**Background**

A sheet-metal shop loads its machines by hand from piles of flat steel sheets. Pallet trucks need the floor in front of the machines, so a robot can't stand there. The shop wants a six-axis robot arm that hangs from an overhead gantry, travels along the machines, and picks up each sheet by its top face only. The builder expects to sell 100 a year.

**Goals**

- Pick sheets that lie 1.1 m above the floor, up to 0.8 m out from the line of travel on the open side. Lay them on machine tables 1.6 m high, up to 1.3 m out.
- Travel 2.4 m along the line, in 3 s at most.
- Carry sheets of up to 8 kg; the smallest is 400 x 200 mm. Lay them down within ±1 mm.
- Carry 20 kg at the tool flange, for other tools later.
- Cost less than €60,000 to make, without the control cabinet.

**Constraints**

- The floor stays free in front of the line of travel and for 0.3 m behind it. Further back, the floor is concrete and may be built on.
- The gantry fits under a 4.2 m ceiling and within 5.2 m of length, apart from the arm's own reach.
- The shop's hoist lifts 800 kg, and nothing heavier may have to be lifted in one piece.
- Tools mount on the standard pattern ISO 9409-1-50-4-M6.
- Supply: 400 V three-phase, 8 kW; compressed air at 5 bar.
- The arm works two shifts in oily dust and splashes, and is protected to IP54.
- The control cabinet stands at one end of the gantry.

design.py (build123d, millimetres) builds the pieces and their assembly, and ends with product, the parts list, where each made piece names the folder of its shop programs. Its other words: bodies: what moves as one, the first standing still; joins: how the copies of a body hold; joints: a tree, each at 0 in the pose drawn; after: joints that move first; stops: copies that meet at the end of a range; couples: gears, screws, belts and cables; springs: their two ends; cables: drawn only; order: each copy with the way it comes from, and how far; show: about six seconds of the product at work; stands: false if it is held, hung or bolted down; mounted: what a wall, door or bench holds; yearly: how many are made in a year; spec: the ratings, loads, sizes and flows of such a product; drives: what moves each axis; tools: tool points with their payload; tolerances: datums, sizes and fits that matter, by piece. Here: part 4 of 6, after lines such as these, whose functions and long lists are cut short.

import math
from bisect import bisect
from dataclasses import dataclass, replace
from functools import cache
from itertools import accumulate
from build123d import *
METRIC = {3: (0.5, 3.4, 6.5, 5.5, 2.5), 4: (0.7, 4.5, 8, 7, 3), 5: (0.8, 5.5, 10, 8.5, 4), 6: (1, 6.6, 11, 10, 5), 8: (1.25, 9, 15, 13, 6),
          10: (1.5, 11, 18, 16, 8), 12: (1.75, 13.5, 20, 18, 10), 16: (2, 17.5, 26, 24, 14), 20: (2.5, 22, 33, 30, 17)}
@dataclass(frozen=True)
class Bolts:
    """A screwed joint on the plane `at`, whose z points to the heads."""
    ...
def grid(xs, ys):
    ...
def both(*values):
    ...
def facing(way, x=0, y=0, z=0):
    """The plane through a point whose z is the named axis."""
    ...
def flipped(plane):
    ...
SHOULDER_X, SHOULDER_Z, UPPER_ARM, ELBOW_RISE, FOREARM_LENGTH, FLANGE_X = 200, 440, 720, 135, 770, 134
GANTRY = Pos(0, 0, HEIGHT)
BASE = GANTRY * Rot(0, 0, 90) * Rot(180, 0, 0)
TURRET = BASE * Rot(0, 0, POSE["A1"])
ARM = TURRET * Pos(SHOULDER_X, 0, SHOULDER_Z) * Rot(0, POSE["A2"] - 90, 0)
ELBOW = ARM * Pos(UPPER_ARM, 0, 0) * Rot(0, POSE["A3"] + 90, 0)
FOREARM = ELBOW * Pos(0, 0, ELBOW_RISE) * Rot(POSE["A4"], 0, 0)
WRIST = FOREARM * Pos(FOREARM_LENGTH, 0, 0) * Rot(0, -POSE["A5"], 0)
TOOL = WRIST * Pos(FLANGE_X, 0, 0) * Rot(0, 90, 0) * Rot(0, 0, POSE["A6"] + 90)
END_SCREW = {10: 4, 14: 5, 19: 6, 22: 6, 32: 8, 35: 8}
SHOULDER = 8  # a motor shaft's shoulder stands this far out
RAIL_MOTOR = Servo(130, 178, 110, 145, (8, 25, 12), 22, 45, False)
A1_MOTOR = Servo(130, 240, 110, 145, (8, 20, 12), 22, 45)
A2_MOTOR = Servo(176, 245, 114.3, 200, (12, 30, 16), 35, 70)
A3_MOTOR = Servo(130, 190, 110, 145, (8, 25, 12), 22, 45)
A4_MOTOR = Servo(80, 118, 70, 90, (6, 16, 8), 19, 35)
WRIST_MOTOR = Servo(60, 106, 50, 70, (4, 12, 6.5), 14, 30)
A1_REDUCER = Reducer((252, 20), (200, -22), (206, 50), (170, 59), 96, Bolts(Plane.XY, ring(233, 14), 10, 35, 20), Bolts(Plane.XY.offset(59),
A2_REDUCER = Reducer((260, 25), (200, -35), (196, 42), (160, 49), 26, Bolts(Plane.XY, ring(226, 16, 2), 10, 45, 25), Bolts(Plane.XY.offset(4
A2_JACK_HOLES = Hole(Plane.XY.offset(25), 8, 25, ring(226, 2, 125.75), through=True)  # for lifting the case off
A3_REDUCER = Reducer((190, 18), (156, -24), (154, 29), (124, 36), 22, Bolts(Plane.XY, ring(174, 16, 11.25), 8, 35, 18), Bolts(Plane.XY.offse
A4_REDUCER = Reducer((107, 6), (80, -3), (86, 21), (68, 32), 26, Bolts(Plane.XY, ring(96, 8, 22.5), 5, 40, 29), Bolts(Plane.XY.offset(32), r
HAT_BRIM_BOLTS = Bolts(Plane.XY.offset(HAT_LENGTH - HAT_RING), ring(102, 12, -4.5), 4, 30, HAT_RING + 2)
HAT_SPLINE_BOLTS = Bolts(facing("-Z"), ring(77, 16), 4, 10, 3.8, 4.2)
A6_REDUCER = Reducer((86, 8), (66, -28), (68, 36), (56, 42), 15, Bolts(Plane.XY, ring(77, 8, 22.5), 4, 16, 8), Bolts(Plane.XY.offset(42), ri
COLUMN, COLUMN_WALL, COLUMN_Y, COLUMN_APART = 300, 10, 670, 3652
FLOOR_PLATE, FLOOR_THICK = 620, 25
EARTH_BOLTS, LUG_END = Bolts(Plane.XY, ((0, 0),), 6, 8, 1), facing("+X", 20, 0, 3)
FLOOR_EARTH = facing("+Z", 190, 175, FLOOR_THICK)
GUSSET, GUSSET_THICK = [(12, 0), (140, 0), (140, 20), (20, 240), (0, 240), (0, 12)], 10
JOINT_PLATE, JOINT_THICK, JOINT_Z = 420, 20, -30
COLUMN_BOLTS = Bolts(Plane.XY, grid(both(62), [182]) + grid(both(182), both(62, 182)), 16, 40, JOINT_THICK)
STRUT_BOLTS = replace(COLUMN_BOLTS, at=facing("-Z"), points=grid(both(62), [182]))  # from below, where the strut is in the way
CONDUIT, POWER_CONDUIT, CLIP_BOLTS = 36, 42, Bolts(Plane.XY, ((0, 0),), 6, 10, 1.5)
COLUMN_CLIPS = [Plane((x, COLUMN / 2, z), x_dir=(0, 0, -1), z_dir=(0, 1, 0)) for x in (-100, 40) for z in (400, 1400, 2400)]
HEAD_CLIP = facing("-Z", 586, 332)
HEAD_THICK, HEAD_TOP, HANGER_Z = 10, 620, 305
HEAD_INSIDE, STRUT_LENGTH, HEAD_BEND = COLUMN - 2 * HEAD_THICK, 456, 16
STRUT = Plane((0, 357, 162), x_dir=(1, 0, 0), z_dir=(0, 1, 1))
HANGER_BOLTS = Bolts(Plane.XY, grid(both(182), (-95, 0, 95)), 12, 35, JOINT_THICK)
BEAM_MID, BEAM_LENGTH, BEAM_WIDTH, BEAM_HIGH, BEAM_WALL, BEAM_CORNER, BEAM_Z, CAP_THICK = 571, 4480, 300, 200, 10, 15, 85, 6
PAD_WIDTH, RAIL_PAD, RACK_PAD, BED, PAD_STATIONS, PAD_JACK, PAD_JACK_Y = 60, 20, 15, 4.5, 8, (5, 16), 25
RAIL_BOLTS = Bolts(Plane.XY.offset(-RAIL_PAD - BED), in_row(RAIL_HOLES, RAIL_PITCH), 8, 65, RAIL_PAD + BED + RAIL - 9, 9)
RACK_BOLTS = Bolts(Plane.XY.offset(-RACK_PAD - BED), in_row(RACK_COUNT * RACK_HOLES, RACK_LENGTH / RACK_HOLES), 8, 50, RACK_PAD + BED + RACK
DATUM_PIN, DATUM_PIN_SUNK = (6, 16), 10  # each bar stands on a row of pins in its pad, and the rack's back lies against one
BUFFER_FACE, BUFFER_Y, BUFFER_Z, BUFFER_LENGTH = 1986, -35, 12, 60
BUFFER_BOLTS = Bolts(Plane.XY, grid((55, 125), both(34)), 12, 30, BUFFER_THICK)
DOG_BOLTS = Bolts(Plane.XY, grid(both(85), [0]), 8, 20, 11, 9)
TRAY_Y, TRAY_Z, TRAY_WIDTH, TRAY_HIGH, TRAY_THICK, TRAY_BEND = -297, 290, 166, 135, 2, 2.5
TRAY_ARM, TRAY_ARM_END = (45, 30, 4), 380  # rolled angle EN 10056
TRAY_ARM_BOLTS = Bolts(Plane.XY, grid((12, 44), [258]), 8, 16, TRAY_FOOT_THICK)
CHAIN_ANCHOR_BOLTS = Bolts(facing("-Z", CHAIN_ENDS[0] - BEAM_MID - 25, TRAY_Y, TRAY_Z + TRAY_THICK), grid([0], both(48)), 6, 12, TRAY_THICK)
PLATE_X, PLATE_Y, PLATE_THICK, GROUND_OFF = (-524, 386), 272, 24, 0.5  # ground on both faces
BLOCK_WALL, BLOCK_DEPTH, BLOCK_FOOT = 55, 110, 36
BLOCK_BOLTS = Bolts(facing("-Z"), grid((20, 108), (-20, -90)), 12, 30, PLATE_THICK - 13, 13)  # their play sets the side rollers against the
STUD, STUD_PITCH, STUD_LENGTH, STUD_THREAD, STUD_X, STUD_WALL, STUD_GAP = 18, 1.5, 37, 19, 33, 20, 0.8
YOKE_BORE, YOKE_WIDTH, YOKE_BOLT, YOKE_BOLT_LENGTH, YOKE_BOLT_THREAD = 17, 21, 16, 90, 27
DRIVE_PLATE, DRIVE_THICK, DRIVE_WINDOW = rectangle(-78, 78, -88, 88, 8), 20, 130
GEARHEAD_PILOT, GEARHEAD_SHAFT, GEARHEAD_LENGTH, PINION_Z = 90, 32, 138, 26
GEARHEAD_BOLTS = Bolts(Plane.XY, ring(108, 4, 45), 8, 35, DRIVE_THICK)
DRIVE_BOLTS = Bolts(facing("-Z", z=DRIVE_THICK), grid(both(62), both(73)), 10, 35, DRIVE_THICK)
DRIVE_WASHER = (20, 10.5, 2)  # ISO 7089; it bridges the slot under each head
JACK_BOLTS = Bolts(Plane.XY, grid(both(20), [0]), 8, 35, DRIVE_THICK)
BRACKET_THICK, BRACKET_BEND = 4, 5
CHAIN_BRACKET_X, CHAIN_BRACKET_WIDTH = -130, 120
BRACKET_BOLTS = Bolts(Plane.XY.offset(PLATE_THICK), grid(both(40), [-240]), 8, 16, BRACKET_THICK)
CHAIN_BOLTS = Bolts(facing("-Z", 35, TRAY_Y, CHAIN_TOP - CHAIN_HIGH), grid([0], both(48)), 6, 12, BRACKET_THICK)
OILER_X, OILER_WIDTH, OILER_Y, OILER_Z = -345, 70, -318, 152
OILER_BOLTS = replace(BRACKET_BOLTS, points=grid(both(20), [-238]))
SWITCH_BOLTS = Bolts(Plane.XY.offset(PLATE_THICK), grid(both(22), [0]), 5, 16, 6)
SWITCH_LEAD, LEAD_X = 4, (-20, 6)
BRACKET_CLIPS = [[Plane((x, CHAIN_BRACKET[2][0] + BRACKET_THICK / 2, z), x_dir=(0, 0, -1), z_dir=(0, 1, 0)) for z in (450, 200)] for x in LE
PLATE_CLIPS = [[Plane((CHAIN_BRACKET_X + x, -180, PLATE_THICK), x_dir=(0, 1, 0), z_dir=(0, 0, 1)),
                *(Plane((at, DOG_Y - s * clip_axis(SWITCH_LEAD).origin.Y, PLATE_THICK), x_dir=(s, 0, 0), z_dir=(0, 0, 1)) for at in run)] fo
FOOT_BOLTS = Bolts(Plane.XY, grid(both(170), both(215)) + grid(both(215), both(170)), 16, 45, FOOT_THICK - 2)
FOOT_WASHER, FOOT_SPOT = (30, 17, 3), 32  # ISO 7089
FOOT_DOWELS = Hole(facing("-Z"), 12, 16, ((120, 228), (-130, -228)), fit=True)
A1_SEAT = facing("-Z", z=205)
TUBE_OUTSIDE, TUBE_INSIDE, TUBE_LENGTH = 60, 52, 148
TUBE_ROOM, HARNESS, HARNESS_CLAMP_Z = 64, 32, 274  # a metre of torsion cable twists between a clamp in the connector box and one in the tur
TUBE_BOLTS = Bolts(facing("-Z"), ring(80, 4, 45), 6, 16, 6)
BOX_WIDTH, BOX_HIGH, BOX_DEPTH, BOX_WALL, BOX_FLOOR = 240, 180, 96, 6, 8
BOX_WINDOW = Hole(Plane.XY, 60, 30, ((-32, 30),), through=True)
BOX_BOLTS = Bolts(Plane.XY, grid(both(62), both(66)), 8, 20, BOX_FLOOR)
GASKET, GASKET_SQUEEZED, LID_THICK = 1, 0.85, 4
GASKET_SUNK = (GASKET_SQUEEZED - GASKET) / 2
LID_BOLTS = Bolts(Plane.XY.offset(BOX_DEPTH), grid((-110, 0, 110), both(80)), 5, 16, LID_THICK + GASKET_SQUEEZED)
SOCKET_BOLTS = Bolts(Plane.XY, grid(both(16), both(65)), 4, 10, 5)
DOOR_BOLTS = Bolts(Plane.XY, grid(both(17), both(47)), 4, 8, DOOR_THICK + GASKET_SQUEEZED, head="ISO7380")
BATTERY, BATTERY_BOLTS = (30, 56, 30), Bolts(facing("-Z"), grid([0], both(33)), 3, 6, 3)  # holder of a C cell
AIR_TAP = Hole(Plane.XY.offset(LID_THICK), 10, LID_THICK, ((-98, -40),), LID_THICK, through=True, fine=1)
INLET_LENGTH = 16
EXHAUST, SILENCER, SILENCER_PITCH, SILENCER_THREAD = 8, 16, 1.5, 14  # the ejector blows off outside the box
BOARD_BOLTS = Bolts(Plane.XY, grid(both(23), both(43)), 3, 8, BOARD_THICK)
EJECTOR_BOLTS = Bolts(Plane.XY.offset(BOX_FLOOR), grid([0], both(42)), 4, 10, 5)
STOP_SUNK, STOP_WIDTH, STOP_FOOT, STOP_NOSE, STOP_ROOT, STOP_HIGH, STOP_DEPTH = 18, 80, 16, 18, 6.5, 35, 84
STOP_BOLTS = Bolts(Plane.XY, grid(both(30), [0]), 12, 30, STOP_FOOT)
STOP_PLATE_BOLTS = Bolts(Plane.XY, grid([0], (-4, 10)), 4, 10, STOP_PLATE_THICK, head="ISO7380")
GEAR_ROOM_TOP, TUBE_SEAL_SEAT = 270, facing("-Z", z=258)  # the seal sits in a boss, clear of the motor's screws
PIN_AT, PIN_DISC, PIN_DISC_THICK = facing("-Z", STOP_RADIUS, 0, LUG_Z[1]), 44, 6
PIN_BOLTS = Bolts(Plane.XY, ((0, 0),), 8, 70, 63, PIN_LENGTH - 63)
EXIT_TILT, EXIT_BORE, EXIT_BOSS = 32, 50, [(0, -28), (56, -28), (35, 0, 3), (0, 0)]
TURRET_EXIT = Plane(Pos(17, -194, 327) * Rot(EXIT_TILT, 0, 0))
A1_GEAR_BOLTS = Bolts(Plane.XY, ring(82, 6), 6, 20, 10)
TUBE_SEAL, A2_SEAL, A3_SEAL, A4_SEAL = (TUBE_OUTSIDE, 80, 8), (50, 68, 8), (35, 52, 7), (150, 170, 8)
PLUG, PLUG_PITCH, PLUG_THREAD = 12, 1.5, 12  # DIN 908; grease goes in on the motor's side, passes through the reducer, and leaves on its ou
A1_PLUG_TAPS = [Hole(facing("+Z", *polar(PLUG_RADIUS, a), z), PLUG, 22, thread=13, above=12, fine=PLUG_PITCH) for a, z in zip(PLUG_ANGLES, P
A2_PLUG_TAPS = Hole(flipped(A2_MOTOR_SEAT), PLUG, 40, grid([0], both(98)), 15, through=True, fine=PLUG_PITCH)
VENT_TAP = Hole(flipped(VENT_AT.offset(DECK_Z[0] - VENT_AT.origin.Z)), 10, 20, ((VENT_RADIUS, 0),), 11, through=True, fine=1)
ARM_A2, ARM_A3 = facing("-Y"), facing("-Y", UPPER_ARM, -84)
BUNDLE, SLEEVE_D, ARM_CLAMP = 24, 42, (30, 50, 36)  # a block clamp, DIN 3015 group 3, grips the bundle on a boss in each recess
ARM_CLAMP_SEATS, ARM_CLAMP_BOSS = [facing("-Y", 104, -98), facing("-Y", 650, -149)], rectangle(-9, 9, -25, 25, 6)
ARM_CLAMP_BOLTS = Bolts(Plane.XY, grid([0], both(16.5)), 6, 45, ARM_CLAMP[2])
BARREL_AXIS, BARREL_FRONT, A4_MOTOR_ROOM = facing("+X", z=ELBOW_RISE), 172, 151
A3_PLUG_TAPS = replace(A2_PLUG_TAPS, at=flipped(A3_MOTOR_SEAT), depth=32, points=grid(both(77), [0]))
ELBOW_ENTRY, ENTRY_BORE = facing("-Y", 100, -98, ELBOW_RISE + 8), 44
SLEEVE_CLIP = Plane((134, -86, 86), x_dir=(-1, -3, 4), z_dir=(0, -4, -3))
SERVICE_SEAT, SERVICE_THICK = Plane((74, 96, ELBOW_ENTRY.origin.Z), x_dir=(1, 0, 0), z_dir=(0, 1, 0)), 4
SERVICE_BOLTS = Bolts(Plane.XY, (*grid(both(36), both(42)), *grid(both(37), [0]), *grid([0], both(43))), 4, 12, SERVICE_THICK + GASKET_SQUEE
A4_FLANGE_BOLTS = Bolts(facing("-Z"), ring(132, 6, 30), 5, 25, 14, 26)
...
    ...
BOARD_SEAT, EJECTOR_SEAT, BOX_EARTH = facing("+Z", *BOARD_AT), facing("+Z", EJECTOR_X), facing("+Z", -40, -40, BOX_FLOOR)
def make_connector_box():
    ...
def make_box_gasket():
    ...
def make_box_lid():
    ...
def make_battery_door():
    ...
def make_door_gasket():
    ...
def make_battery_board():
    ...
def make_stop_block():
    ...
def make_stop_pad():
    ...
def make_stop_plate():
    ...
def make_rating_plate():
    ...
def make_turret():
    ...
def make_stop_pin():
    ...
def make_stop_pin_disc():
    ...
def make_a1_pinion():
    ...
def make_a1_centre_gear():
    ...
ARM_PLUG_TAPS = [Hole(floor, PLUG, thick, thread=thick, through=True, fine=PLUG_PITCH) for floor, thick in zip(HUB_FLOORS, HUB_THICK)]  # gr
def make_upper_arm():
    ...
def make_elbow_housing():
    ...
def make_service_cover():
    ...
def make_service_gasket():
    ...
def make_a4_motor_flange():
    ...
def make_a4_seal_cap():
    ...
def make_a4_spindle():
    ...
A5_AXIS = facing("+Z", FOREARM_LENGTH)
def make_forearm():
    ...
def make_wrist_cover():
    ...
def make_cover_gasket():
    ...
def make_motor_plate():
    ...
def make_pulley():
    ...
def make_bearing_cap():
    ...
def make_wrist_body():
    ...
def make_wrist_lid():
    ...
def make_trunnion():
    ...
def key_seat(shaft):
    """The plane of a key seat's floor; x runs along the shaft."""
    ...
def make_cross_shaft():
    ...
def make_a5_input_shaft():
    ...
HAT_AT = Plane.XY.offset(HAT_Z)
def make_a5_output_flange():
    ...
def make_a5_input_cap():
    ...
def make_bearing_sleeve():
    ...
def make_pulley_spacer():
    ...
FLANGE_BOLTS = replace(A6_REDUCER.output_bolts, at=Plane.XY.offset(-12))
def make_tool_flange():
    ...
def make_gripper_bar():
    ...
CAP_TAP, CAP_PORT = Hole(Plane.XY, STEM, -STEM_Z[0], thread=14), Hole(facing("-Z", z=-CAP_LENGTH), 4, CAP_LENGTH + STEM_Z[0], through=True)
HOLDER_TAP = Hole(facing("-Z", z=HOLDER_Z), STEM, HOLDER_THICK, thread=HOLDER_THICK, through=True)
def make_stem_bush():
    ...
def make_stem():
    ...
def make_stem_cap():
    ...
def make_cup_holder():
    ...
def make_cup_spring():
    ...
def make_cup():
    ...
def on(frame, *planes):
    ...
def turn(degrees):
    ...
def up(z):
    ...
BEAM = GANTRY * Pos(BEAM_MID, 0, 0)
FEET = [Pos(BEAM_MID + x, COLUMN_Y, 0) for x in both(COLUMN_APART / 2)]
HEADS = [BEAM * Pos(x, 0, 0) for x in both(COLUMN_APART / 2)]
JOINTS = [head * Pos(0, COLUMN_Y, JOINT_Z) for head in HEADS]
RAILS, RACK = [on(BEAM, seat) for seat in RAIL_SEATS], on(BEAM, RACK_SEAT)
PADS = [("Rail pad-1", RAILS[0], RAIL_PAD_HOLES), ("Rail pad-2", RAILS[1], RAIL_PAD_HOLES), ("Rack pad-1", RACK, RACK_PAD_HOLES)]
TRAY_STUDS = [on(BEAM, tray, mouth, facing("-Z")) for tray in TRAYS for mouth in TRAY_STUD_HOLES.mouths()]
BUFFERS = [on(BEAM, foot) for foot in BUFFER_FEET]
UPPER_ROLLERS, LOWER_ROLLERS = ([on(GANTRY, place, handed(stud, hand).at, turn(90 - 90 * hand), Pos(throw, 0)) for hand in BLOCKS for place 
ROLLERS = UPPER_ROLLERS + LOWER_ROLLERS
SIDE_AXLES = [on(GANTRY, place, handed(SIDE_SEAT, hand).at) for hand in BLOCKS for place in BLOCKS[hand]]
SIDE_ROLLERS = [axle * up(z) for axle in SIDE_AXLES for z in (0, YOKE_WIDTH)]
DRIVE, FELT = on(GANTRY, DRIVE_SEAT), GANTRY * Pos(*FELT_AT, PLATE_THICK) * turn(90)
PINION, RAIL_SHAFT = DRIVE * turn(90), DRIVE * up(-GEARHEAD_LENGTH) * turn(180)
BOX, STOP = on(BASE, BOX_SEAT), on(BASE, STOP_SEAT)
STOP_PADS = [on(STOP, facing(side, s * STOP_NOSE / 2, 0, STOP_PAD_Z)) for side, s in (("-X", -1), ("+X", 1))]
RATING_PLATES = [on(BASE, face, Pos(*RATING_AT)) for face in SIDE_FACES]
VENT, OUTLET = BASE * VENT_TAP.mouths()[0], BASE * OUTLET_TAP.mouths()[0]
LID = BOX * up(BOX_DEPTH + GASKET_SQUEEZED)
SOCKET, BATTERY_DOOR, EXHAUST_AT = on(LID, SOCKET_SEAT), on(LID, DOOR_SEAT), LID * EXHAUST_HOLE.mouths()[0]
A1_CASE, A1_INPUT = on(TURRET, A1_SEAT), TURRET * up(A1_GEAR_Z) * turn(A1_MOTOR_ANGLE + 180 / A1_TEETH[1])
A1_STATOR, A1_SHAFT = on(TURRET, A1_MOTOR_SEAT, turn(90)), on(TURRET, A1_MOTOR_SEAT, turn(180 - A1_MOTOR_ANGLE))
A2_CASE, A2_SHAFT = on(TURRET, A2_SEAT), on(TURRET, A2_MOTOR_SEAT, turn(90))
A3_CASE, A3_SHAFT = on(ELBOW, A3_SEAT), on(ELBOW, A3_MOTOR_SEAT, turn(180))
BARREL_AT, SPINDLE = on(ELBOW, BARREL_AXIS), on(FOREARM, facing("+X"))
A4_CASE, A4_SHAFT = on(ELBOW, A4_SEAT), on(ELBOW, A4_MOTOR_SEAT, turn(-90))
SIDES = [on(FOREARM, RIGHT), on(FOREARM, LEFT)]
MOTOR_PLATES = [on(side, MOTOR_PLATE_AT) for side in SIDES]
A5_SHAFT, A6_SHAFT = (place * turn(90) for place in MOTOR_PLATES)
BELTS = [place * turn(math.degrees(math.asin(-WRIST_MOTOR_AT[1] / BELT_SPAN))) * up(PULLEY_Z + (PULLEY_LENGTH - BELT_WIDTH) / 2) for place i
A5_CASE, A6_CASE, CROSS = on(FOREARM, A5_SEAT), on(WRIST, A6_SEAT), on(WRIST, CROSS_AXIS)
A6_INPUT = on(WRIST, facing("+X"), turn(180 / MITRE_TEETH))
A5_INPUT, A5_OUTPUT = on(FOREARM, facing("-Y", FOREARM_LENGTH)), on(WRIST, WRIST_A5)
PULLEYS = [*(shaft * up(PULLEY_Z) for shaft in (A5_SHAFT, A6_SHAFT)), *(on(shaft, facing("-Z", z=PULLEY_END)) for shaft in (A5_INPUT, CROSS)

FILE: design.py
PULLEY_ENDS = [*(place * up(PULLEY_LENGTH) for place in PULLEYS[:2]), *(on(place, facing("-Z")) for place in PULLEYS[2:])]
SHAFT_BEARINGS = [*(CROSS * up(z) for z in BEARING_Z), A5_INPUT * up(BEARING_Z[1])]
MITRES = [CROSS, A6_INPUT]
MITRE_ENDS = [on(place, facing("-Z", z=MITRE_Z[0])) for place in MITRES]
RAIL_END, A1_END, A4_END = PINION * up(GEARHEAD_SHOULDER + 30), A1_SHAFT * up(SHOULDER + 38), A4_SHAFT * up(35.5)
CUPS = [TOOL * Pos(x, 0, 0) for x in both(CUP_X)]
FORK_FITTING, CHEEK_FITTING = on(FOREARM, FITTING_TAP.at), FOREARM * HOSE_TAP.mouths()[0]
GREASE_PLUGS = [link * mouth for link, taps in (*((TURRET, tap) for tap in A1_PLUG_TAPS), (TURRET, A2_PLUG_TAPS), (ELBOW, A3_PLUG_TAPS), *((ARM, tap) for tap in ARM_PLUG_TAPS), (WRIST, WRIST_PLUG_TAPS))
                for mouth in taps.mouths()]
EARTHS = [*(on(foot, FLOOR_EARTH) for foot in FEET), on(BOX, BOX_EARTH)]
ON_COLUMN = [on(FEET[1], up(FLOOR_THICK), clip) for clip in COLUMN_CLIPS]
CLIPS = [*ON_COLUMN[:3], on(HEADS[1], Plane.YZ.offset(-COLUMN / 2), HEAD_CLIP), on(BEAM, BEAM_CLIPS[0])]
POWER_CLIPS = [*ON_COLUMN[3:], on(HEADS[1], Plane.YZ.offset(COLUMN / 2), flipped(HEAD_CLIP)), *(on(BEAM, clip) for clip in BEAM_CLIPS[1:])]
LEAD_RUNS = [[*(on(GANTRY, Pos(CHAIN_BRACKET_X, 0), clip) for clip in upright), *(on(GANTRY, clip) for clip in level)] for upright, level in zip(BRACKET_CLIPS, PLATE_CLIPS)]
LEAD_CLIPS = [*(clip for run in LEAD_RUNS for clip in run[:2]), *(clip for run in LEAD_RUNS for clip in run[2:])]
ARM_CLAMPS = [on(ARM, at) for at in ARM_CLAMP_SEATS]
ELBOW_GLAND, SPINDLE_GLAND, SERVICE = on(ELBOW, ELBOW_ENTRY), on(SPINDLE, SPINDLE_WINDOW.at), on(ELBOW, SERVICE_SEAT)


def end_screw(shaft, length, grip=None):
    return Bolts(Plane.XY, ((0, 0),), END_SCREW[shaft], length, grip or END_WASHERS[shaft][1], head="ISO4762" if grip else "ISO7380")


ORANGE, WHITE, BLACK, DARK, BRIGHT = "#f39800 paint", "#e6e6e1 paint", "#141416 paint", "blackened steel", "zinc steel"

# name: joint, the places of its copies, finish, and the body (or one body a place). All are set with medium thread lock.
SCREWS = {
    "Column screw": (COLUMN_BOLTS, JOINTS, DARK, "frame"),
    "Strut screw": (STRUT_BOLTS, JOINTS, DARK, "frame"),
    "Hanger screw": (HANGER_BOLTS, [head * up(HANGER_Z) for head in HEADS], DARK, "frame"),
    "Rail screw": (RAIL_BOLTS, RAILS, DARK, "frame"),
    "Rack screw": (RACK_BOLTS, [RACK], DARK, "frame"),
    "Buffer screw": (BUFFER_BOLTS, BUFFERS, DARK, "frame"),
    "Dog screw": (DOG_BOLTS, [on(BEAM, dog) for dog in DOGS], DARK, "frame"),
    "Tray arm screw": (TRAY_ARM_BOLTS, [on(BEAM, foot) for foot in TRAY_FEET], DARK, "frame"),
    "Chain anchor screw": (CHAIN_ANCHOR_BOLTS, [BEAM], DARK, "frame"),
    "Clip screw": (CLIP_BOLTS, CLIPS + POWER_CLIPS, BRIGHT, "frame"),
    "Block screw": (replace(BLOCK_BOLTS, at=Plane.XY, points=grid(both(44), both(35))),
                    [on(GANTRY, place, facing("-Z", hand * 64, BLOCK_DEPTH / 2)) for hand in BLOCKS for place in BLOCKS[hand]], DARK, "carriage"),
    "Gearhead screw": (GEARHEAD_BOLTS, [DRIVE], DARK, "carriage"),
    "Drive plate screw": (replace(DRIVE_BOLTS, grip=DRIVE_BOLTS.grip + DRIVE_WASHER[2]), [DRIVE], DARK, "carriage"),
    "Jack block screw": (JACK_BOLTS, [on(GANTRY, JACK_SEAT)], DARK, "carriage"),
    "Jack screw": (Bolts(Plane.XY, ((0, 0),), 8, 35, 35), [on(DRIVE, facing("-Y", 0, DRIVE_PLATE[0][1], DRIVE_THICK / 2))], DARK, "carriage"),
    "Rail motor screw": (RAIL_MOTOR.bolts(), [RAIL_SHAFT], DARK, "carriage"),
    "Rail pinion screw": (end_screw(32, 16), [RAIL_END], DARK, "pinion"),
    "Chain bracket screw": (BRACKET_BOLTS, [GANTRY * Pos(CHAIN_BRACKET_X, 0, 0)], DARK, "carriage"),
    "Chain screw": (CHAIN_BOLTS, [GANTRY * Pos(CHAIN_BRACKET_X, 0, 0)], DARK, "carriage"),
    "Oiler bracket screw": (OILER_BOLTS, [GANTRY * Pos(OILER_X, 0, 0)], DARK, "carriage"),
    "Switch screw": (SWITCH_BOLTS, [on(GANTRY, place) for place in SWITCHES], DARK, "carriage"),
    "Lead clip screw": (CLIP_BOLTS, LEAD_CLIPS, BRIGHT, "carriage"),
    "Foot screw": (replace(FOOT_BOLTS, grip=FOOT_BOLTS.grip + FOOT_WASHER[2]), [BASE], DARK, "carriage"),
    "A1 output screw": (A1_REDUCER.output_bolts, [on(BASE, A1_SEAT)], DARK, "carriage"),
    "Tube screw": (TUBE_BOLTS, [on(BASE, TUBE_SEAT)], DARK, "carriage"),
    "Earth screw": (EARTH_BOLTS, EARTHS, BRIGHT, ["frame", "frame", "carriage"]),
    "Box screw": (BOX_BOLTS, [BOX], DARK, "carriage"),
    "Lid screw": (LID_BOLTS, [BOX], DARK, "carriage"),
    "Socket screw": (SOCKET_BOLTS, [SOCKET], BRIGHT, "carriage"),
    "Door screw": (DOOR_BOLTS, [BATTERY_DOOR], DARK, "carriage"),
    "Battery screw": (BATTERY_BOLTS, [BATTERY_DOOR * up(GASKET_SQUEEZED)], DARK, "carriage"),
    "Board screw": (BOARD_BOLTS, [on(BOX, BOARD_SEAT)], BRIGHT, "carriage"),
    "Ejector screw": (EJECTOR_BOLTS, [on(BOX, EJECTOR_SEAT)], DARK, "carriage"),
    "Stop block screw": (STOP_BOLTS, [STOP], DARK, "carriage"),
    "Stop plate screw": (STOP_PLATE_BOLTS, [STOP * up(STOP_DEPTH)], DARK, "carriage"),
    "A1 case screw": (A1_REDUCER.case_bolts, [A1_CASE], DARK, "turret"),
    "A1 gear screw": (A1_GEAR_BOLTS, [A1_INPUT], DARK, "a1 gear"),
    "A1 motor screw": (A1_MOTOR.bolts(), [A1_STATOR], DARK, "turret"),
    "A1 pinion screw": (end_screw(22, 12), [A1_END], DARK, "a1 rotor"),
    "Stop pin screw": (PIN_BOLTS, [on(TURRET, PIN_AT)], ORANGE, "turret"),
    "A2 case screw": (A2_REDUCER.case_bolts, [A2_CASE], ORANGE, "turret"),
    "A2 motor screw": (A2_MOTOR.bolts(), [A2_SHAFT], DARK, "turret"),
    "A2 input screw": (end_screw(35, 60, 45), [A2_SHAFT * up(A2_MOTOR.shaft_length)], DARK, "a2 rotor"),
    "A2 output screw": (A2_REDUCER.output_bolts, [on(ARM, ARM_A2)], ORANGE, "upper arm"),
    "A3 output screw": (A3_REDUCER.output_bolts, [on(ARM, ARM_A3)], ORANGE, "upper arm"),
    "Arm clamp screw": (ARM_CLAMP_BOLTS, ARM_CLAMPS, ORANGE, "upper arm"),
    "Sleeve clip screw": (CLIP_BOLTS, [on(ELBOW, SLEEVE_CLIP)], DARK, "elbow"),
    "Service cover screw": (SERVICE_BOLTS, [SERVICE], ORANGE, "elbow"),
    "A3 case screw": (A3_REDUCER.case_bolts, [A3_CASE], ORANGE, "elbow"),
    "A3 motor screw": (A3_MOTOR.bolts(), [A3_SHAFT], DARK, "elbow"),
    "A3 input screw": (end_screw(22, 60, 49), [A3_SHAFT * up(A3_MOTOR.shaft_length)], DARK, "a3 rotor"),
    "A4 flange screw": (A4_FLANGE_BOLTS, [BARREL_AT], ORANGE, "elbow"),
    "A4 case screw": (A4_REDUCER.case_bolts, [A4_CASE], DARK, "elbow"),
    "A4 motor screw": (A4_MOTOR.bolts(), [A4_SHAFT], DARK, "elbow"),
    "A4 input screw": (end_screw(19, 12), [A4_END], DARK, "a4 rotor"),
    "A4 outer ring screw": (A4_OUTER_BOLTS, [BARREL_AT * up(A4_BEARING_X)], DARK, "elbow"),
    "A4 inner ring screw": (A4_INNER_BOLTS, [SPINDLE * up(A4_BEARING_X)], DARK, "forearm"),
    "A4 output screw": (A4_REDUCER.output_bolts, [SPINDLE * up(A4_SEAT.origin.X)], DARK, "forearm"),
    "Forearm screw": (FOREARM_BOLTS, [FOREARM], ORANGE, "forearm"),
    "Wrist motor screw": (WRIST_MOTOR.bolts(), [A5_SHAFT, A6_SHAFT], DARK, "forearm"),
    "Motor plate screw": (MOTOR_PLATE_BOLTS, MOTOR_PLATES, DARK, "forearm"),
    "Pulley screw": (end_screw(14, 10), PULLEY_ENDS, DARK, ["a5 rotor", "a6 rotor", "a5 input", "cross shaft"]),
    "A5 case screw": (HAT_BRIM_BOLTS, [A5_CASE], DARK, "forearm"),
    "Bearing cap screw": (CAP_BOLTS, [on(SIDES[1], A5_AXIS)], DARK, "forearm"),
    "Cover screw": (COVER_BOLTS, SIDES, DARK, "forearm"),
    "A5 spline screw": (HAT_SPLINE_BOLTS, [on(A5_OUTPUT, HAT_AT)], DARK, "wrist"),
    "A5 output screw": (A5_FLANGE_BOLTS, [A5_OUTPUT], DARK, "wrist"),
    "Trunnion screw": (TRUNNION_BOLTS, [CROSS], DARK, "wrist"),
    "Mitre screw": (end_screw(10, 8), MITRE_ENDS, DARK, ["cross shaft", "a6 input"]),
    "A6 case screw": (A6_REDUCER.case_bolts, [A6_CASE], ORANGE, "wrist"),
    "Wrist lid screw": (WRIST_LID_BOLTS, [on(WRIST, WRIST_LID_SEAT)], ORANGE, "wrist"),
    "Flange screw": (FLANGE_BOLTS, [TOOL], DARK, "tool"),
    "Bar screw": (TOOL_BOLTS, [TOOL], DARK, "tool"),
}


def screws(name):
    bolts, places, *_ = SCREWS[name]
    return [place * seat * make_screw(bolts.size, bolts.length, bolts.head) for place in places for seat in bolts.seats()]


if __name__ == "__main__":
    assembly = Compound(children=[
        *[foot * make_floor_plate() for foot in FEET],  # Floor plate
        *[foot * up(FLOOR_THICK) * make_column() for foot in FEET],  # Column
        *[foot * turn(90 * k) * Pos(COLUMN / 2, GUSSET_THICK / 2, FLOOR_THICK) * Rot(90, 0, 0) * make_gusset() for foot in FEET for k in range(4)],  # Gusset
        *[joint * up(-JOINT_THICK) * make_column_flange() for joint in JOINTS],  # Column flange
        *[joint * make_head_flange() for joint in JOINTS],  # Head flange
        *[on(head, Plane.YZ.offset(x)) * make_head_side() for head in HEADS for x in (-COLUMN / 2, HEAD_INSIDE / 2)],  # Head side
        *[head * make_head_wrap() for head in HEADS],  # Head wrap
        *[on(head, STRUT) * make_head_strut() for head in HEADS],  # Head strut
        *[head * up(HANGER_Z) * make_hanger() for head in HEADS],  # Hanger plate
        BEAM * make_beam(),  # Beam-1
        *[head * up(BEAM_Z + BEAM_HIGH) * make_beam_seat() for head in HEADS],  # Beam seat
        *[on(BEAM, turn(a), Plane.YZ.offset(BEAM_LENGTH / 2)) * make_beam_cap() for a in (180, 0)],  # Beam cap
        *[rail * make_rail_pad() for rail in RAILS],  # Rail pad
        RACK * make_rack_pad(),  # Rack pad-1
        *[rail * make_rail_bed() for rail in RAILS],  # Rail bed
        RACK * make_rack_bed(),  # Rack bed-1
        *[place * mouth * up(PAD_JACK[1] - jacks.depth) * make_pad_jack() for _, place, (_, jacks, _) in PADS for mouth in jacks.mouths()],  # Pad jack
        *[place * mouth * up(-DATUM_PIN_SUNK) * make_dowel(*DATUM_PIN) for _, place, (*_, pins) in PADS for mouth in pins.mouths()],  # Datum pin
        *[rail * make_rail() for rail in RAILS],  # Guide bar
        RACK * make_rack(),  # Rack-1
        *[foot * make_buffer_bracket() for foot in BUFFERS],  # Buffer bracket
        *[on(foot, facing("-X", z=BEAM_Z - BUFFER_Z)) * make_buffer() for foot in BUFFERS],  # Buffer
        *[on(BEAM, dog) * make_switch_dog() for dog in DOGS],  # Switch dog
        *[on(BEAM, foot) * make_tray_arm_foot() for foot in TRAY_FEET],  # Tray arm foot
        *[on(BEAM, foot, TRAY_ARM_AT) * make_tray_arm() for foot in TRAY_FEET],  # Tray arm
        *[BEAM * place * make_tray() for place in TRAYS],  # Tray
        *[place * make_tray_stud() for place in TRAY_STUDS],  # Tray stud
        *[place * up(TRAY_THICK + TRAY_ARM[2]) * make_tray_nut() for place in TRAY_STUDS],  # Tray nut
        *[place * make_clip(CONDUIT) for place in CLIPS],  # Conduit clip
        *[place * make_clip(POWER_CONDUIT) for place in POWER_CLIPS],  # Power conduit clip
        GANTRY * make_chain_lower(),  # Energy chain lower run-1
        GANTRY * make_chain_upper(),  # Energy chain upper run-1
        GANTRY * make_carriage_plate(),  # Carriage plate-1
        *[GANTRY * place * make_guide_block_left() for place in BLOCKS[1]],  # Guide block left
        *[GANTRY * place * make_guide_block_right() for place in BLOCKS[-1]],  # Guide block right
        *[place * make_roller_stud() for place in UPPER_ROLLERS],  # Roller stud
        *[place * make_roller() for place in UPPER_ROLLERS],  # Track roller
        *[place * make_fixed_roller_stud() for place in LOWER_ROLLERS],  # Fixed roller stud
        *[place * make_roller() for place in LOWER_ROLLERS],  # Fixed track roller
        *[place * up(-STUD_WALL - STUD / 2) * make_thin_nut(STUD) for place in ROLLERS],  # Roller nut
        *[place * make_side_roller_ring() for place in SIDE_ROLLERS],  # Side roller ring
        *[place * make_side_roller() for place in SIDE_ROLLERS],  # Side roller
        *[axle * up(2 * YOKE_WIDTH) * make_side_roller_bolt() for axle in SIDE_AXLES],  # Side roller bolt
        DRIVE * make_drive_plate(),  # Drive plate-1
        *[DRIVE * place * make_drive_plate_washer() for place in DRIVE_BOLTS.seats()],  # Drive plate washer
        on(GANTRY, JACK_SEAT) * make_jack_block(),  # Jack block-1
        DRIVE * make_gearhead(),  # Gearhead-1
        PINION * make_gearhead_output(),  # Gearhead output-1
        RAIL_SHAFT * make_gearhead_input(),  # Gearhead input-1
        RAIL_SHAFT * make_stator(RAIL_MOTOR),  # Rail motor-1
        RAIL_SHAFT * make_rotor(RAIL_MOTOR),  # Rail rotor-1
        PINION * up(GEARHEAD_SHOULDER) * make_rail_pinion(),  # Rail pinion-1
        RAIL_END * make_end_washer(32),  # Rail pinion washer-1
        FELT * make_felt_axle(),  # Felt axle-1
        FELT * make_felt_pinion(),  # Felt pinion-1
        GANTRY * Pos(CHAIN_BRACKET_X, 0, 0) * make_chain_bracket(),  # Chain bracket-1
        GANTRY * Pos(OILER_X, 0, 0) * make_oiler_bracket(),  # Oiler bracket-1
        GANTRY * Pos(OILER_X, OILER_Y, OILER_Z) * make_oiler(),  # Oiler-1
        GANTRY * Pos(OILER_X, OILER_Y, OILER_Z - BRACKET_THICK - 8) * make_thin_nut(16),  # Oiler nut-1
        *[on(GANTRY, place, up(PLATE_THICK)) * make_travel_switch() for place in SWITCHES],  # Overtravel switch
        *[place * make_clip(SWITCH_LEAD) for place in LEAD_CLIPS],  # Lead clip
        BASE * make_base(),  # Base-1
        *[BASE * place * make_foot_washer() for place in FOOT_BOLTS.seats()],  # Foot washer
        *[place * make_rating_plate() for place in RATING_PLATES],  # Rating plate
        VENT * make_vent_nipple(),  # Vent nipple-1
        OUTLET * make_grease_outlet(),  # Grease outlet-1
        *[BASE * mouth * up(-15) * make_dowel(12, 30) for mouth in FOOT_DOWELS.mouths()],  # Foot dowel
        on(BASE, TUBE_SEAT) * make_cable_tube(),  # Cable tube-1
        on(BASE, flipped(TUBE_SEAT), up(TUBE_BOLTS.grip)) * make_grommet(TUBE_INSIDE),  # Tube grommet-1
        *[place * make_earth_lug() for place in EARTHS],  # Earth lug
        STOP * make_stop_block(),  # Stop block-1
        *[place * make_stop_pad() for place in STOP_PADS],  # Stop pad
        STOP * up(STOP_DEPTH) * make_stop_plate(),  # Stop plate-1
        BOX * make_connector_box(),  # Connector box-1
        BOX * BOX_WINDOW.mouths()[0] * make_harness_clamp(BOX_WINDOW.d),  # Box harness clamp-1
        BOX * up(BOX_DEPTH + GASKET_SUNK) * make_box_gasket(),  # Box gasket-1
        LID * make_box_lid(),  # Box lid-1
        SOCKET * make_socket(),  # Connector socket-1
        SOCKET * make_hood(),  # Connector hood-1
        on(LID, AIR_TAP.mouths()[0]) * make_air_inlet(),  # Air inlet-1
        on(LID, AIR_TAP.mouths()[0], up(-LID_THICK - 5)) * make_thin_nut(AIR_TAP.d),  # Air inlet nut-1
        EXHAUST_AT * make_silencer(),  # Exhaust silencer-1
        EXHAUST_AT * up(-LID_THICK - SILENCER / 2) * make_thin_nut(SILENCER),  # Silencer nut-1
        BATTERY_DOOR * up(GASKET_SUNK) * make_door_gasket(),  # Door gasket-1
        BATTERY_DOOR * up(GASKET_SQUEEZED) * make_battery_door(),  # Battery door-1
        on(BATTERY_DOOR, facing("-Z", z=GASKET_SQUEEZED)) * make_flanged_box(*BATTERY, BATTERY_BOLTS),  # Encoder battery-1
        on(BOX, BOARD_SEAT) * make_battery_board(),  # Battery board-1
        on(BOX, EJECTOR_SEAT, up(BOX_FLOOR)) * make_ejector(),  # Vacuum ejector-1
        on(BASE, A1_SEAT) * make_reducer_output(A1_REDUCER),  # A1 carrier-1
        A1_CASE * make_reducer_case(A1_REDUCER),  # A1 reducer case-1
        A1_INPUT * make_a1_input(),  # A1 input sleeve-1
        A1_CASE * up(-9) * make_o_ring(A1_REDUCER),  # A1 O-ring-1
        A1_INPUT * make_a1_centre_gear(),  # A1 centre gear-1
        TURRET * make_turret(),  # Turret-1
        on(TURRET, TUBE_SEAL_SEAT, up(-TUBE_SEAL[2])) * make_lip_seal(TUBE_SEAL),  # Tube seal-1
        TURRET * up(HARNESS_CLAMP_Z) * make_harness_clamp(TUBE_ROOM),  # Turret harness clamp-1
        A1_STATOR * make_stator(A1_MOTOR),  # A1 motor-1
        A1_SHAFT * make_rotor(A1_MOTOR),  # A1 rotor-1
        A1_SHAFT * up(SHOULDER) * make_a1_pinion(),  # A1 pinion-1
        A1_END * make_end_washer(22),  # A1 pinion washer-1
        on(TURRET, PIN_AT) * make_stop_pin(),  # Stop pin-1
        on(TURRET, PIN_AT, up(-PIN_DISC_THICK)) * make_stop_pin_disc(),  # Stop pin disc-1
        *[place * make_plug() for place in GREASE_PLUGS],  # Grease plug
        on(TURRET, TURRET_EXIT) * make_grommet(EXIT_BORE),  # Turret grommet-1
        A2_CASE * make_reducer_case(A2_REDUCER, A2_JACK_HOLES),  # A2 reducer case-1
        on(ARM, ARM_A2) * make_reducer_output(A2_REDUCER),  # A2 carrier-1
        A2_SHAFT * make_input_gear(A2_MOTOR, A2_SEAL[0], A2_REDUCER.bore, 165, 45),  # A2 input gear-1
        A2_CASE * up(-9) * make_o_ring(A2_REDUCER),  # A2 O-ring-1
        A2_SHAFT * up(17 - A2_SEAL[2]) * make_lip_seal(A2_SEAL),  # A2 seal-1
        A2_SHAFT * make_stator(A2_MOTOR),  # A2 motor-1
        A2_SHAFT * make_rotor(A2_MOTOR),  # A2 rotor-1
        ARM * make_upper_arm(),  # Upper arm-1
        *[place * make_arm_clamp() for place in ARM_CLAMPS],  # Arm harness clamp
        on(ARM, ARM_A3) * make_reducer_output(A3_REDUCER),  # A3 carrier-1
        A3_CASE * make_reducer_case(A3_REDUCER),  # A3 reducer case-1
        A3_SHAFT * make_input_gear(A3_MOTOR, A3_SEAL[0], A3_REDUCER.bore, 176, 49),  # A3 input gear-1
        A3_CASE * up(-9) * make_o_ring(A3_REDUCER),  # A3 O-ring-1
        A3_SHAFT * up(17 - A3_SEAL[2]) * make_lip_seal(A3_SEAL),  # A3 seal-1
        A3_SHAFT * make_stator(A3_MOTOR),  # A3 motor-1
        A3_SHAFT * make_rotor(A3_MOTOR),  # A3 rotor-1
        ELBOW * make_elbow_housing(),  # Elbow housing-1
        ELBOW_GLAND * make_elbow_grommet(),  # Elbow grommet-1
        on(ELBOW, SLEEVE_CLIP) * make_clip(SLEEVE_D),  # Sleeve clip-1
        BARREL_AT * make_slide_tape(),  # Slide tape-1
        SERVICE * up(GASKET_SUNK) * make_service_gasket(),  # Service gasket-1
        SERVICE * up(GASKET_SQUEEZED) * make_service_cover(),  # Service cover-1
        BARREL_AT * make_a4_motor_flange(),  # A4 motor flange-1
        A4_SHAFT * make_stator(A4_MOTOR),  # A4 motor-1
        A4_SHAFT * make_rotor(A4_MOTOR),  # A4 rotor-1
        A4_CASE * make_reducer_case(A4_REDUCER),  # A4 circular spline-1
        SPINDLE * up(A4_SEAT.origin.X) * make_reducer_output(A4_REDUCER),  # A4 flexspline-1
        A4_SHAFT * make_a4_wave_generator(),  # A4 wave generator-1
        A4_END * make_end_washer(19),  # A4 input washer-1
        A4_CASE * make_a4_seal_cap(),  # A4 seal cap-1
        A4_CASE * up(A4_CAP_END) * Rot(180, 0, 0) * make_lip_seal(A4_GEAR_SEAL),  # A4 gear seal-1
        BARREL_AT * up(A4_BEARING_X) * make_a4_bearing_outer(),  # A4 bearing outer ring-1
        SPINDLE * up(A4_BEARING_X) * make_a4_bearing_inner(),  # A4 bearing inner ring-1
        BARREL_AT * up(BARREL_FRONT - 1 - A4_SEAL[2]) * make_lip_seal(A4_SEAL),  # A4 seal-1

        SPINDLE * make_a4_spindle(),  # A4 spindle-1
        SPINDLE_GLAND * make_spindle_grommet(),  # Spindle grommet-1
        SPINDLE * FOREARM_DOWEL.mouths()[0] * up(-6) * make_dowel(6, 12),  # Forearm dowel-1
        FOREARM * make_forearm(),  # Forearm-1
        FORK_FITTING * make_twin_fitting(),  # Fork fitting-1
        CHEEK_FITTING * make_elbow_fitting(),  # Cheek fitting-1
        *[place * make_motor_plate() for place in MOTOR_PLATES],  # Motor plate
        *[shaft * stator for stator in [make_stator(WRIST_MOTOR)] for shaft in (A5_SHAFT, A6_SHAFT)],  # Wrist motor
        *[shaft * rotor for rotor in [make_rotor(WRIST_MOTOR)] for shaft in (A5_SHAFT, A6_SHAFT)],  # Wrist rotor
        *[place * make_pulley() for place in PULLEYS],  # Pulley
        *[place * make_end_washer(14) for place in PULLEY_ENDS],  # Pulley washer
        *[place * make_belt() for place in BELTS],  # Belt
        *[side * up(GASKET_SUNK) * make_cover_gasket() for side in SIDES],  # Cover gasket
        *[side * up(GASKET_SQUEEZED) * make_wrist_cover() for side in SIDES],  # Wrist cover
        A5_CASE * make_a5_flexspline(),  # A5 flexspline-1
        on(A5_OUTPUT, HAT_AT) * make_a5_circular_spline(),  # A5 circular spline-1
        A5_OUTPUT * make_a5_output_flange(),  # A5 output flange-1
        A5_INPUT * make_a5_wave_generator(),  # A5 wave generator-1
        A5_INPUT * make_a5_input_shaft(),  # A5 input shaft-1
        A5_INPUT * make_a5_input_cap(),  # A5 input cap-1
        on(A5_INPUT, key_seat(10)) * make_key(*WAVE_KEY),  # A5 input key-1
        A5_INPUT * up(PILOT_Z) * make_bearing_ring(PILOT_BEARING, True),  # Pilot bearing outer ring-1
        A5_INPUT * up(PILOT_Z) * make_bearing_ring(PILOT_BEARING, False),  # Pilot bearing inner ring-1
        CROSS * up(SUPPORT_Z) * make_bearing_ring(SUPPORT_BEARING, True),  # A5 bearing outer ring-1
        CROSS * up(SUPPORT_Z) * make_bearing_ring(SUPPORT_BEARING, False),  # A5 bearing inner ring-1
        on(SIDES[1], A5_AXIS) * make_bearing_cap(),  # Bearing cap-1
        WRIST * make_wrist_body(),  # Wrist body-1
        on(WRIST, WRIST_LID_SEAT) * make_lid_o_ring(),  # Wrist lid O-ring-1
        on(WRIST, WRIST_LID_SEAT) * make_wrist_lid(),  # Wrist lid-1
        CROSS * make_trunnion(),  # Trunnion-1
        CROSS * make_cross_shaft(),  # Cross shaft-1
        *[place * make_bearing_ring(SHAFT_BEARING, True) for place in SHAFT_BEARINGS],  # Shaft bearing outer ring
        *[place * make_bearing_ring(SHAFT_BEARING, False) for place in SHAFT_BEARINGS],  # Shaft bearing inner ring
        CROSS * make_bearing_sleeve(),  # Bearing sleeve-1
        on(CROSS, facing("-Z", z=SPRING_Z - 1)) * make_lip_seal(CROSS_SEAL),  # Cross shaft seal-1
        CROSS * up(SPRING_Z) * make_wave_spring(),  # Wave spring-1
        *[place * up(-PULLEY_LENGTH) * make_pulley_spacer() for place in PULLEY_ENDS],  # Pulley spacer
        on(CROSS, key_seat(10)) * make_key(*MITRE_KEY),  # Mitre key-1
        *[on(shaft, key_seat(14)) * make_key(*PULLEY_KEY) for shaft in (A5_INPUT, CROSS)],  # Pulley key
        MITRES[0] * make_mitre_gear(-1),  # Mitre gear left-1
        MITRES[1] * make_mitre_gear(1),  # Mitre gear right-1
        *[place * make_end_washer(10) for place in MITRE_ENDS],  # Mitre washer
        A6_CASE * make_reducer_case(A6_REDUCER),  # A6 circular spline-1
        TOOL * up(WRIST_NOSE - FLANGE_X) * make_reducer_output(A6_REDUCER),  # A6 flexspline-1
        A6_INPUT * up(WRIST_NOSE) * make_wave_generator(A6_REDUCER, 10, MITRE_Z[1] - WRIST_NOSE, MITRE_Z[0] + 0.5 - WRIST_NOSE),  # A6 wave generator-1
        TOOL * make_tool_flange(),  # Tool flange-1
        TOOL * TOOL_DOWEL.mouths()[0] * up(-7) * make_dowel(6, 16),  # Tool dowel-1
        TOOL * make_gripper_bar(),  # Gripper bar-1
        *[cup * make_stem_bush() for cup in CUPS],  # Stem bush
        *[cup * make_stem() for cup in CUPS],  # Stem
        *[cup * make_stem_cap() for cup in CUPS],  # Stem cap
        *[cup * make_hose_cartridge() for cup in CUPS],  # Hose cartridge
        *[cup * up(HOLDER_Z - SPRING["fitted_length"]) * make_cup_spring() for cup in CUPS],  # Cup spring
        *[cup * make_cup_holder() for cup in CUPS],  # Cup holder
        *[cup * up(HOLDER_Z + HOLDER_TAP.depth) * make_cup() for cup in CUPS],  # Suction cup
        *screws("Column screw"),  # Column screw
        *screws("Strut screw"),  # Strut screw
        *screws("Hanger screw"),  # Hanger screw
        *screws("Rail screw"),  # Rail screw
        *screws("Rack screw"),  # Rack screw
        *screws("Buffer screw"),  # Buffer screw
        *screws("Dog screw"),  # Dog screw
        *screws("Tray arm screw"),  # Tray arm screw
        *screws("Chain anchor screw"),  # Chain anchor screw
        *screws("Clip screw"),  # Clip screw
        *screws("Block screw"),  # Block screw
        *screws("Gearhead screw"),  # Gearhead screw
        *screws("Drive plate screw"),  # Drive plate screw
        *screws("Jack block screw"),  # Jack block screw
        *screws("Jack screw"),  # Jack screw
        *screws("Rail motor screw"),  # Rail motor screw
        *screws("Rail pinion screw"),  # Rail pinion screw
        *screws("Chain bracket screw"),  # Chain bracket screw
        *screws("Chain screw"),  # Chain screw
        *screws("Oiler bracket screw"),  # Oiler bracket screw
        *screws("Switch screw"),  # Switch screw
        *screws("Lead clip screw"),  # Lead clip screw
        *screws("Foot screw"),  # Foot screw
        *screws("A1 output screw"),  # A1 output screw
        *screws("Tube screw"),  # Tube screw
        *screws("Earth screw"),  # Earth screw
        *screws("Box screw"),  # Box screw
        *screws("Lid screw"),  # Lid screw
        *screws("Socket screw"),  # Socket screw
        *screws("Door screw"),  # Door screw
        *screws("Battery screw"),  # Battery screw
        *screws("Board screw"),  # Board screw
        *screws("Ejector screw"),  # Ejector screw
        *screws("Stop block screw"),  # Stop block screw
        *screws("Stop plate screw"),  # Stop plate screw
        *screws("A1 case screw"),  # A1 case screw
        *screws("A1 gear screw"),  # A1 gear screw
        *screws("A1 motor screw"),  # A1 motor screw
        *screws("A1 pinion screw"),  # A1 pinion screw
        *screws("Stop pin screw"),  # Stop pin screw
        *screws("A2 case screw"),  # A2 case screw
        *screws("A2 motor screw"),  # A2 motor screw
        *screws("A2 input screw"),  # A2 input screw
        *screws("A2 output screw"),  # A2 output screw
        *screws("A3 output screw"),  # A3 output screw
        *screws("Arm clamp screw"),  # Arm clamp screw
        *screws("Sleeve clip screw"),  # Sleeve clip screw
        *screws("Service cover screw"),  # Service cover screw
        *screws("A3 case screw"),  # A3 case screw
        *screws("A3 motor screw"),  # A3 motor screw
        *screws("A3 input screw"),  # A3 input screw
        *screws("A4 flange screw"),  # A4 flange screw
        *screws("A4 case screw"),  # A4 case screw
        *screws("A4 motor screw"),  # A4 motor screw
        *screws("A4 input screw"),  # A4 input screw
        *screws("A4 outer ring screw"),  # A4 outer ring screw
        *screws("A4 inner ring screw"),  # A4 inner ring screw
        *screws("A4 output screw"),  # A4 output screw
        *screws("Forearm screw"),  # Forearm screw
        *screws("Wrist motor screw"),  # Wrist motor screw
        *screws("Motor plate screw"),  # Motor plate screw
        *screws("Pulley screw"),  # Pulley screw
        *screws("A5 case screw"),  # A5 case screw
        *screws("Bearing cap screw"),  # Bearing cap screw
        *screws("Cover screw"),  # Cover screw
        *screws("A5 spline screw"),  # A5 spline screw
        *screws("A5 output screw"),  # A5 output screw
        *screws("Trunnion screw"),  # Trunnion screw
        *screws("Mitre screw"),  # Mitre screw
        *screws("A6 case screw"),  # A6 case screw
        *screws("Wrist lid screw"),  # Wrist lid screw
        *screws("Flange screw"),  # Flange screw
        *screws("Bar screw"),  # Bar screw
    ])


# ---------------------------------------------------------------- product
def point(frame, *xyz):
    return [round(v, 3) for v in (frame * Pos(*xyz or (0, 0, 0))).position]


def way(frame, *xyz):
    return [round(v, 6) for v in ((frame * Pos(*xyz or (0, 0, 1))).position - frame.position).normalized()]


def each(name, count, first=1):
    return [f"{name}-{k}" for k in range(first, first + count)]


def copies(names):
    """Copies from a list such as "Base, Stem-2": a name without a number is the first copy."""
    return [n if n[-1].isdigit() else n + "-1" for n in names.split(", ")] if isinstance(names, str) else names


def screw_copies(name, place):
    count = len(SCREWS[name][0].points)
    return each(name, count, place * count + 1)


def tapped(*holes):
    return [{"male": False, "d": h.d, "pitch": h.pitch(), "from": point(mouth), "to": point(mouth, 0, 0, -h.thread)} for h in holes for mouth in h.mouths()]


def stud(size, z0, z1, fine=0):
    return [{"male": True, "d": size, "pitch": fine or METRIC[size][0], "from": [0, 0, z0], "to": [0, 0, z1]}]


def made(material, finish, *names, **more):
    return {n: {"folder": n.lower().replace(" ", "_"), "material": material, "finish": finish, **more} for n in names}


def bought(what, finish, grams, threads=None, material="steel", **more):
    return {"bought": what, "finish": finish, "material": material, "grams": grams, **({"threads": threads} if threads else {}), **more}


def servo(name, m, rating, grams, finish=BLACK):
    what = f"AC servo motor {rating}, {m.side} flange, oil seal, 17-bit multi-turn absolute encoder, keyed plugs"
    return {f"{name} motor": bought(what, finish, 0.75 * grams), f"{name} rotor": bought(what, "steel", 0.25 * grams, tapped(end_tap(m.shaft, m.shaft_length)))}


def reducer(axis, r, what, grams, finish, parts, input_threads=None):
    threads = (None, tapped(r.output_bolts.tapped()), input_threads)
    return {f"{axis} {part}": bought(what, look, mass, holes) for part, look, mass, holes in zip(parts, (finish, "steel", "steel"), grams, threads)}


def seal(size, finish="black rubber", series="DIN 3760", material="rubber NBR"):
    return bought("radial lip seal %s %g x %g x %g" % (series, *size), finish, size[1] * size[2] / 30, material=material)


CYCLOIDAL, STRAIN_WAVE = ("reducer case", "carrier", "input gear"), ("circular spline", "flexspline", "wave generator")
CHAIN, TRACK_ROLLER, GEARHEAD = "energy chain 50 x 110, R150, with strain-relief end brackets", "cam follower track roller KRE40-PP, 40 x 20, eccentric collar 22, stud M18 x 1.5", "planetary gearbox 120, 10:1, 220 N m"
FELT_UNIT, CONNECTOR = "felt lubrication pinion module 3, 18 teeth, on its axle", "modular heavy-duty connector size 24, 690 V 40 A, keyed, with locking levers"
FIXED_ROLLER, HAT_UNIT = "cam follower track roller KR40-PP, 40 x 20, stud M18 x 1.5", "strain wave reducer size 25, 80:1, hat type 110 x 34 (SHF-25-2SO), with crossed roller bearing, input bore 10"
A4_ROLLERS, YOKE_ROLLER = "crossed roller bearing 80 x 165 x 22 with mounting holes", "yoke track roller NATR17-X-PP, cylindrical, 17 x 40 x 21"
PIECES = {
    **made("mild steel S235", WHITE, "Floor plate", "Column", "Gusset", "Column flange", "Head flange", "Head side", "Head wrap", "Head strut", "Hanger plate", "Beam", "Beam seat", "Beam cap",
           "Rail pad", "Rack pad", "Switch dog", "Tray arm", "Tray arm foot", "Tray", "Carriage plate", "Guide block left", "Guide block right", "Drive plate", "Jack block",
           "Chain bracket", "Oiler bracket"),
    **made("structural steel S355", WHITE, "Buffer bracket"),
    **made("ductile iron", BLACK, "Base"),
    **made("ductile iron", ORANGE, "Turret", "Upper arm"),
    **made("aluminium A356", ORANGE, "Elbow housing", "Forearm", "Wrist cover", "Wrist body"),  # the three links are heat treated to T6 before they are machined
    **made("aluminium A356", BLACK, "Connector box"),
    **made("mild steel S235", BLACK, "Box lid", "Battery door", "Stop plate"),
    **made("mild steel S235", ORANGE, "Stop pin disc"),
    **made("mild steel S235", BRIGHT, "Motor plate", "Cable tube", "Bearing cap"),
    **made("alloy steel 42CrMo4", DARK, "Rail pinion", "A1 pinion", "A1 centre gear", "Cross shaft", "A5 input shaft", "Stop pin"),
    **made("mild steel S235", DARK, "Stop block"),
    **made("steel C45", "steel", "A4 spindle", "A5 input cap", "A5 output flange", "Trunnion", "Bearing sleeve", "Pulley spacer"),
    **made("steel C45", DARK, "Tool flange"),
    **made("aluminium 6061-T6", ORANGE, "A4 motor flange", "Wrist lid", "Service cover"),
    **made("aluminium 6061-T6", "aluminium", "Pulley", "Gripper bar", "A4 seal cap", "Rating plate"),
    **made("aluminium 6061-T6", "aluminium", "Stem cap", threads=tapped(CAP_TAP)),
    **made("aluminium 6061-T6", "aluminium", "Cup holder", threads=tapped(HOLDER_TAP)),
    **made("stainless steel 304", "stainless steel", "Stem", threads=[thread for ends in STEM_THREADS for thread in stud(STEM, *ends)]),
    **made("stainless steel 304", "stainless steel", "Cup spring"),
    **made("brass C360", "nickel", "Stem bush"),
    **made("rubber NBR", "black rubber", "Box gasket", "Door gasket", "Cover gasket", "Service gasket"),
    **made("rubber NBR", "#8a5a14 rubber", "Stop pad"),
    **made("FR4", "green", "Battery board"),
    **servo("Rail", RAIL_MOTOR, "2 kW, 9.55 N m, 3000 rpm at most, brake 12 N m", 9500),
    **servo("A1", A1_MOTOR, "2.6 kW, 10 N m, 3600 rpm at most, brake 16 N m", 11500),
    **servo("A2", A2_MOTOR, "3 kW, 14.3 N m, 3600 rpm at most, brake 24 N m", 18000),
    **servo("A3", A3_MOTOR, "1.5 kW, 4.8 N m, 3600 rpm at most, brake 12 N m", 7500),
    **servo("A4", A4_MOTOR, "750 W, 2.4 N m, 5000 rpm at most, brake 3.2 N m", 2900, "aluminium"),
    **servo("Wrist", WRIST_MOTOR, "400 W, 1.27 N m, 6000 rpm at most, brake 1.5 N m", 1500),
    **reducer("A1", A1_REDUCER, "hollow cycloidal reducer size 100, 36.75:1, 980 N m", (7000, 10300, 2200), "steel", (*CYCLOIDAL[:2], "input sleeve"), tapped(A1_INPUT_TAPS)),
    **reducer("A2", A2_REDUCER, "cycloidal reducer size 110, 121:1, 1078 N m", (7600, 9000, 800), ORANGE, CYCLOIDAL),
    **reducer("A3", A3_REDUCER, "cycloidal reducer size 40, 121:1, 412 N m", (3400, 5400, 500), ORANGE, CYCLOIDAL),
    **reducer("A4", A4_REDUCER, "strain wave reducer size 25, 80:1", (700, 440, 160), "steel", STRAIN_WAVE),
    "A5 flexspline": bought(HAT_UNIT, "steel", 640),
    "A5 circular spline": bought(HAT_UNIT, "steel", 510, tapped(HAT_SPLINE_BOLTS.tapped())),
    "A5 wave generator": bought(HAT_UNIT, "steel", 160),
    **reducer("A6", A6_REDUCER, "strain wave reducer size 20, 50:1, with input shaft and crossed roller bearing", (1050, 240, 120), ORANGE, STRAIN_WAVE, tapped(end_tap(10, MITRE_Z[0] + 0.5 - WRIST_NOSE, "-Z"))),
    "Gearhead": bought(GEARHEAD, "aluminium", 5200, tapped(*GEARHEAD_TAPS)),
    "Gearhead output": bought(GEARHEAD, "steel", 2200, tapped(end_tap(GEARHEAD_SHAFT, GEARHEAD_SHOULDER + 29.5))),
    "Gearhead input": bought(GEARHEAD, "steel", 500),
    "Guide bar": bought("hardened and ground guide bar 40 x 40 x 4352, drilled", "steel", 53600),
    "Rack": bought("set of 4 hardened racks module 3, each 30 x 30 x 1018 with 108 teeth, drilled, ends cut for butting", DARK, 25200),
    **{f"{name} bed": bought("mineral-filled epoxy chocking resin", WHITE, grams, material="resin") for name, grams in (("Rail", 1850), ("Rack", 1730))},
    "Pad jack": {"bought": "ISO4026 M5x16"}, "Tray stud": {"bought": "STUD M6x16", "finish": DARK}, "Tray nut": {"bought": "ISO7040 M6", "finish": DARK},
    "Roller stud": bought(TRACK_ROLLER, "steel", 140, stud(STUD, STUD_THREAD - STUD_LENGTH, -STUD_LENGTH, STUD_PITCH)),
    "Track roller": bought(TRACK_ROLLER, DARK, 130),
    "Fixed roller stud": bought(FIXED_ROLLER, "steel", 125, stud(STUD, STUD_THREAD - STUD_LENGTH, -STUD_LENGTH, STUD_PITCH)),
    "Fixed track roller": bought(FIXED_ROLLER, DARK, 130),
    "Side roller ring": bought(YOKE_ROLLER, "steel", 30),
    "Side roller": bought(YOKE_ROLLER, DARK, 120),
    "Side roller bolt": bought("hexagon fitted bolt DIN 609 M16 x 90, 10.9", DARK, 190, stud(YOKE_BOLT, YOKE_BOLT_THREAD - YOKE_BOLT_LENGTH, -YOKE_BOLT_LENGTH)),
    "Felt axle": bought(FELT_UNIT, "steel", 70, stud(10, 0, -14)),
    "Felt pinion": bought(FELT_UNIT, "grey felt", 25, material="felt"),
    "Buffer": bought("rubber buffer 70 x 60, stud M12", "black rubber", 300, stud(12, 0, -14), "rubber NR"),
    "Energy chain lower run": bought(CHAIN, "black plastic", 4200, tapped(CHAIN_TAPS[0]), "PA6-GF30"),
    "Energy chain upper run": bought(CHAIN, "black plastic", 3500, tapped(CHAIN_TAPS[1]), "PA6-GF30"),
    "Oiler": bought("automatic lubricator 125 ml, stud M16", "#c9ccd2 plastic", 220, stud(16, 0, -16), "PA6"),
    "Overtravel switch": bought("inductive proximity switch 24 V, 10 mm range", "black plastic", 60, material="PBT-GF30"),
    "Connector socket": bought(CONNECTOR, "#77787a paint", 330, material="aluminium A380"),
    "Connector hood": bought(CONNECTOR, "#77787a paint", 480, material="aluminium A380"),
    "Encoder battery": bought("lithium primary pack 3.6 V 8.5 Ah for the encoders, in a holder with protection and keyed plug", "black plastic", 70, material="ABS"),
    "Vacuum ejector": bought("compact vacuum ejector, 40 l/min, with supply valve and blow-off valve (24 V 1 W each), check valve, filter, vacuum switch and exhaust port", "grey plastic", 200, material="PBT-GF30"),
    "Exhaust silencer": bought("bulkhead exhaust silencer M16 x 1.5, push-in 8 mm, with sealing ring", "nickel", 40, stud(SILENCER, 0, -SILENCER_THREAD, SILENCER_PITCH), "brass"),
    "Vent nipple": bought("hose nipple M10 x 1 for an 8 mm hose, with sealing ring and ear clamp", "nickel", 12, stud(VENT_TAP.d, 0, -8, VENT_TAP.fine), "brass"),
    "Grease outlet": bought("bulkhead hose nipple M12 x 1.5 for an 8 mm hose, with ear clamp and screw cap", "nickel", 32, stud(PLUG, 0, -PLUG_THREAD, PLUG_PITCH), "brass"),
    "Air inlet": bought("push-in bulkhead union M10 x 1, 6 to 4 mm, with sealing ring", "nickel", 18, stud(AIR_TAP.d, 0, -INLET_LENGTH, AIR_TAP.fine), "brass"),
    "Fork fitting": bought("push-in Y vacuum fitting M5, twice 4 mm", ORANGE, 8, stud(FITTING_TAP.d, 0, -FITTING_THREAD), "brass"),
    "Cheek fitting": bought("push-in elbow vacuum fitting M5, 6 mm", "nickel", 8, stud(HOSE_TAP.d, 0, -FITTING_THREAD), "brass"),
    "Hose cartridge": bought("barbed press-in cartridge for a 4 mm push-in hose, 8 x 12", "nickel", 3, material="brass"),
    "Grease plug": bought("screw plug DIN 908 M12 x 1.5 with sealing ring", BRIGHT, 13, stud(PLUG, 0, -PLUG_THREAD, PLUG_PITCH)),
    "Conduit clip": bought("rubber-lined cable clamp 36 for M6", BRIGHT, 22),
    "Power conduit clip": bought("rubber-lined cable clamp 42 for M6", BRIGHT, 25),
    "Lead clip": bought("rubber-lined cable clamp 4 for M6", BRIGHT, 7),
    "Sleeve clip": bought("rubber-lined cable clamp 42 for M6", DARK, 25),
    "Arm harness clamp": bought("two-part cable clamp DIN 3015 group 3, 24 mm, with cover plate", ORANGE, 60, material="PA6"),
    "Turret grommet": bought("cable grommet 50", "black rubber", 18, material="rubber NBR"),
    "Elbow grommet": bought("slit cable grommet 44, sealing and gripping 4 x 5 and 1 x 6 mm", "black rubber", 42, material="rubber NBR"),
    "Spindle grommet": bought("slit cable grommet 30, sealing and gripping 4 x 5 and 1 x 6 mm", "black rubber", 10, material="rubber NBR"),
    "Slide tape": bought("self-adhesive polyester slide tape 0.5 x 54 x 132", "white plastic", 5, material="PET", flexible=True),
    "Wrist lid O-ring": bought("O-ring 77 x 2, NBR 70, laid in a rectangular groove", "black rubber", 1, material="rubber NBR"),
    "Wave spring": bought("wave spring for a 32 mm bearing, 3.8 free, 89 N at 2", DARK, 1, material="spring steel", flexible=True),
    "Cross shaft seal": seal(CROSS_SEAL),
    "Tube seal": seal(TUBE_SEAL), "A2 seal": seal(A2_SEAL, material="rubber FKM"), "A3 seal": seal(A3_SEAL), "A4 seal": seal(A4_SEAL, ORANGE, "slim series"), "A4 gear seal": seal(A4_GEAR_SEAL, series="slim series"),
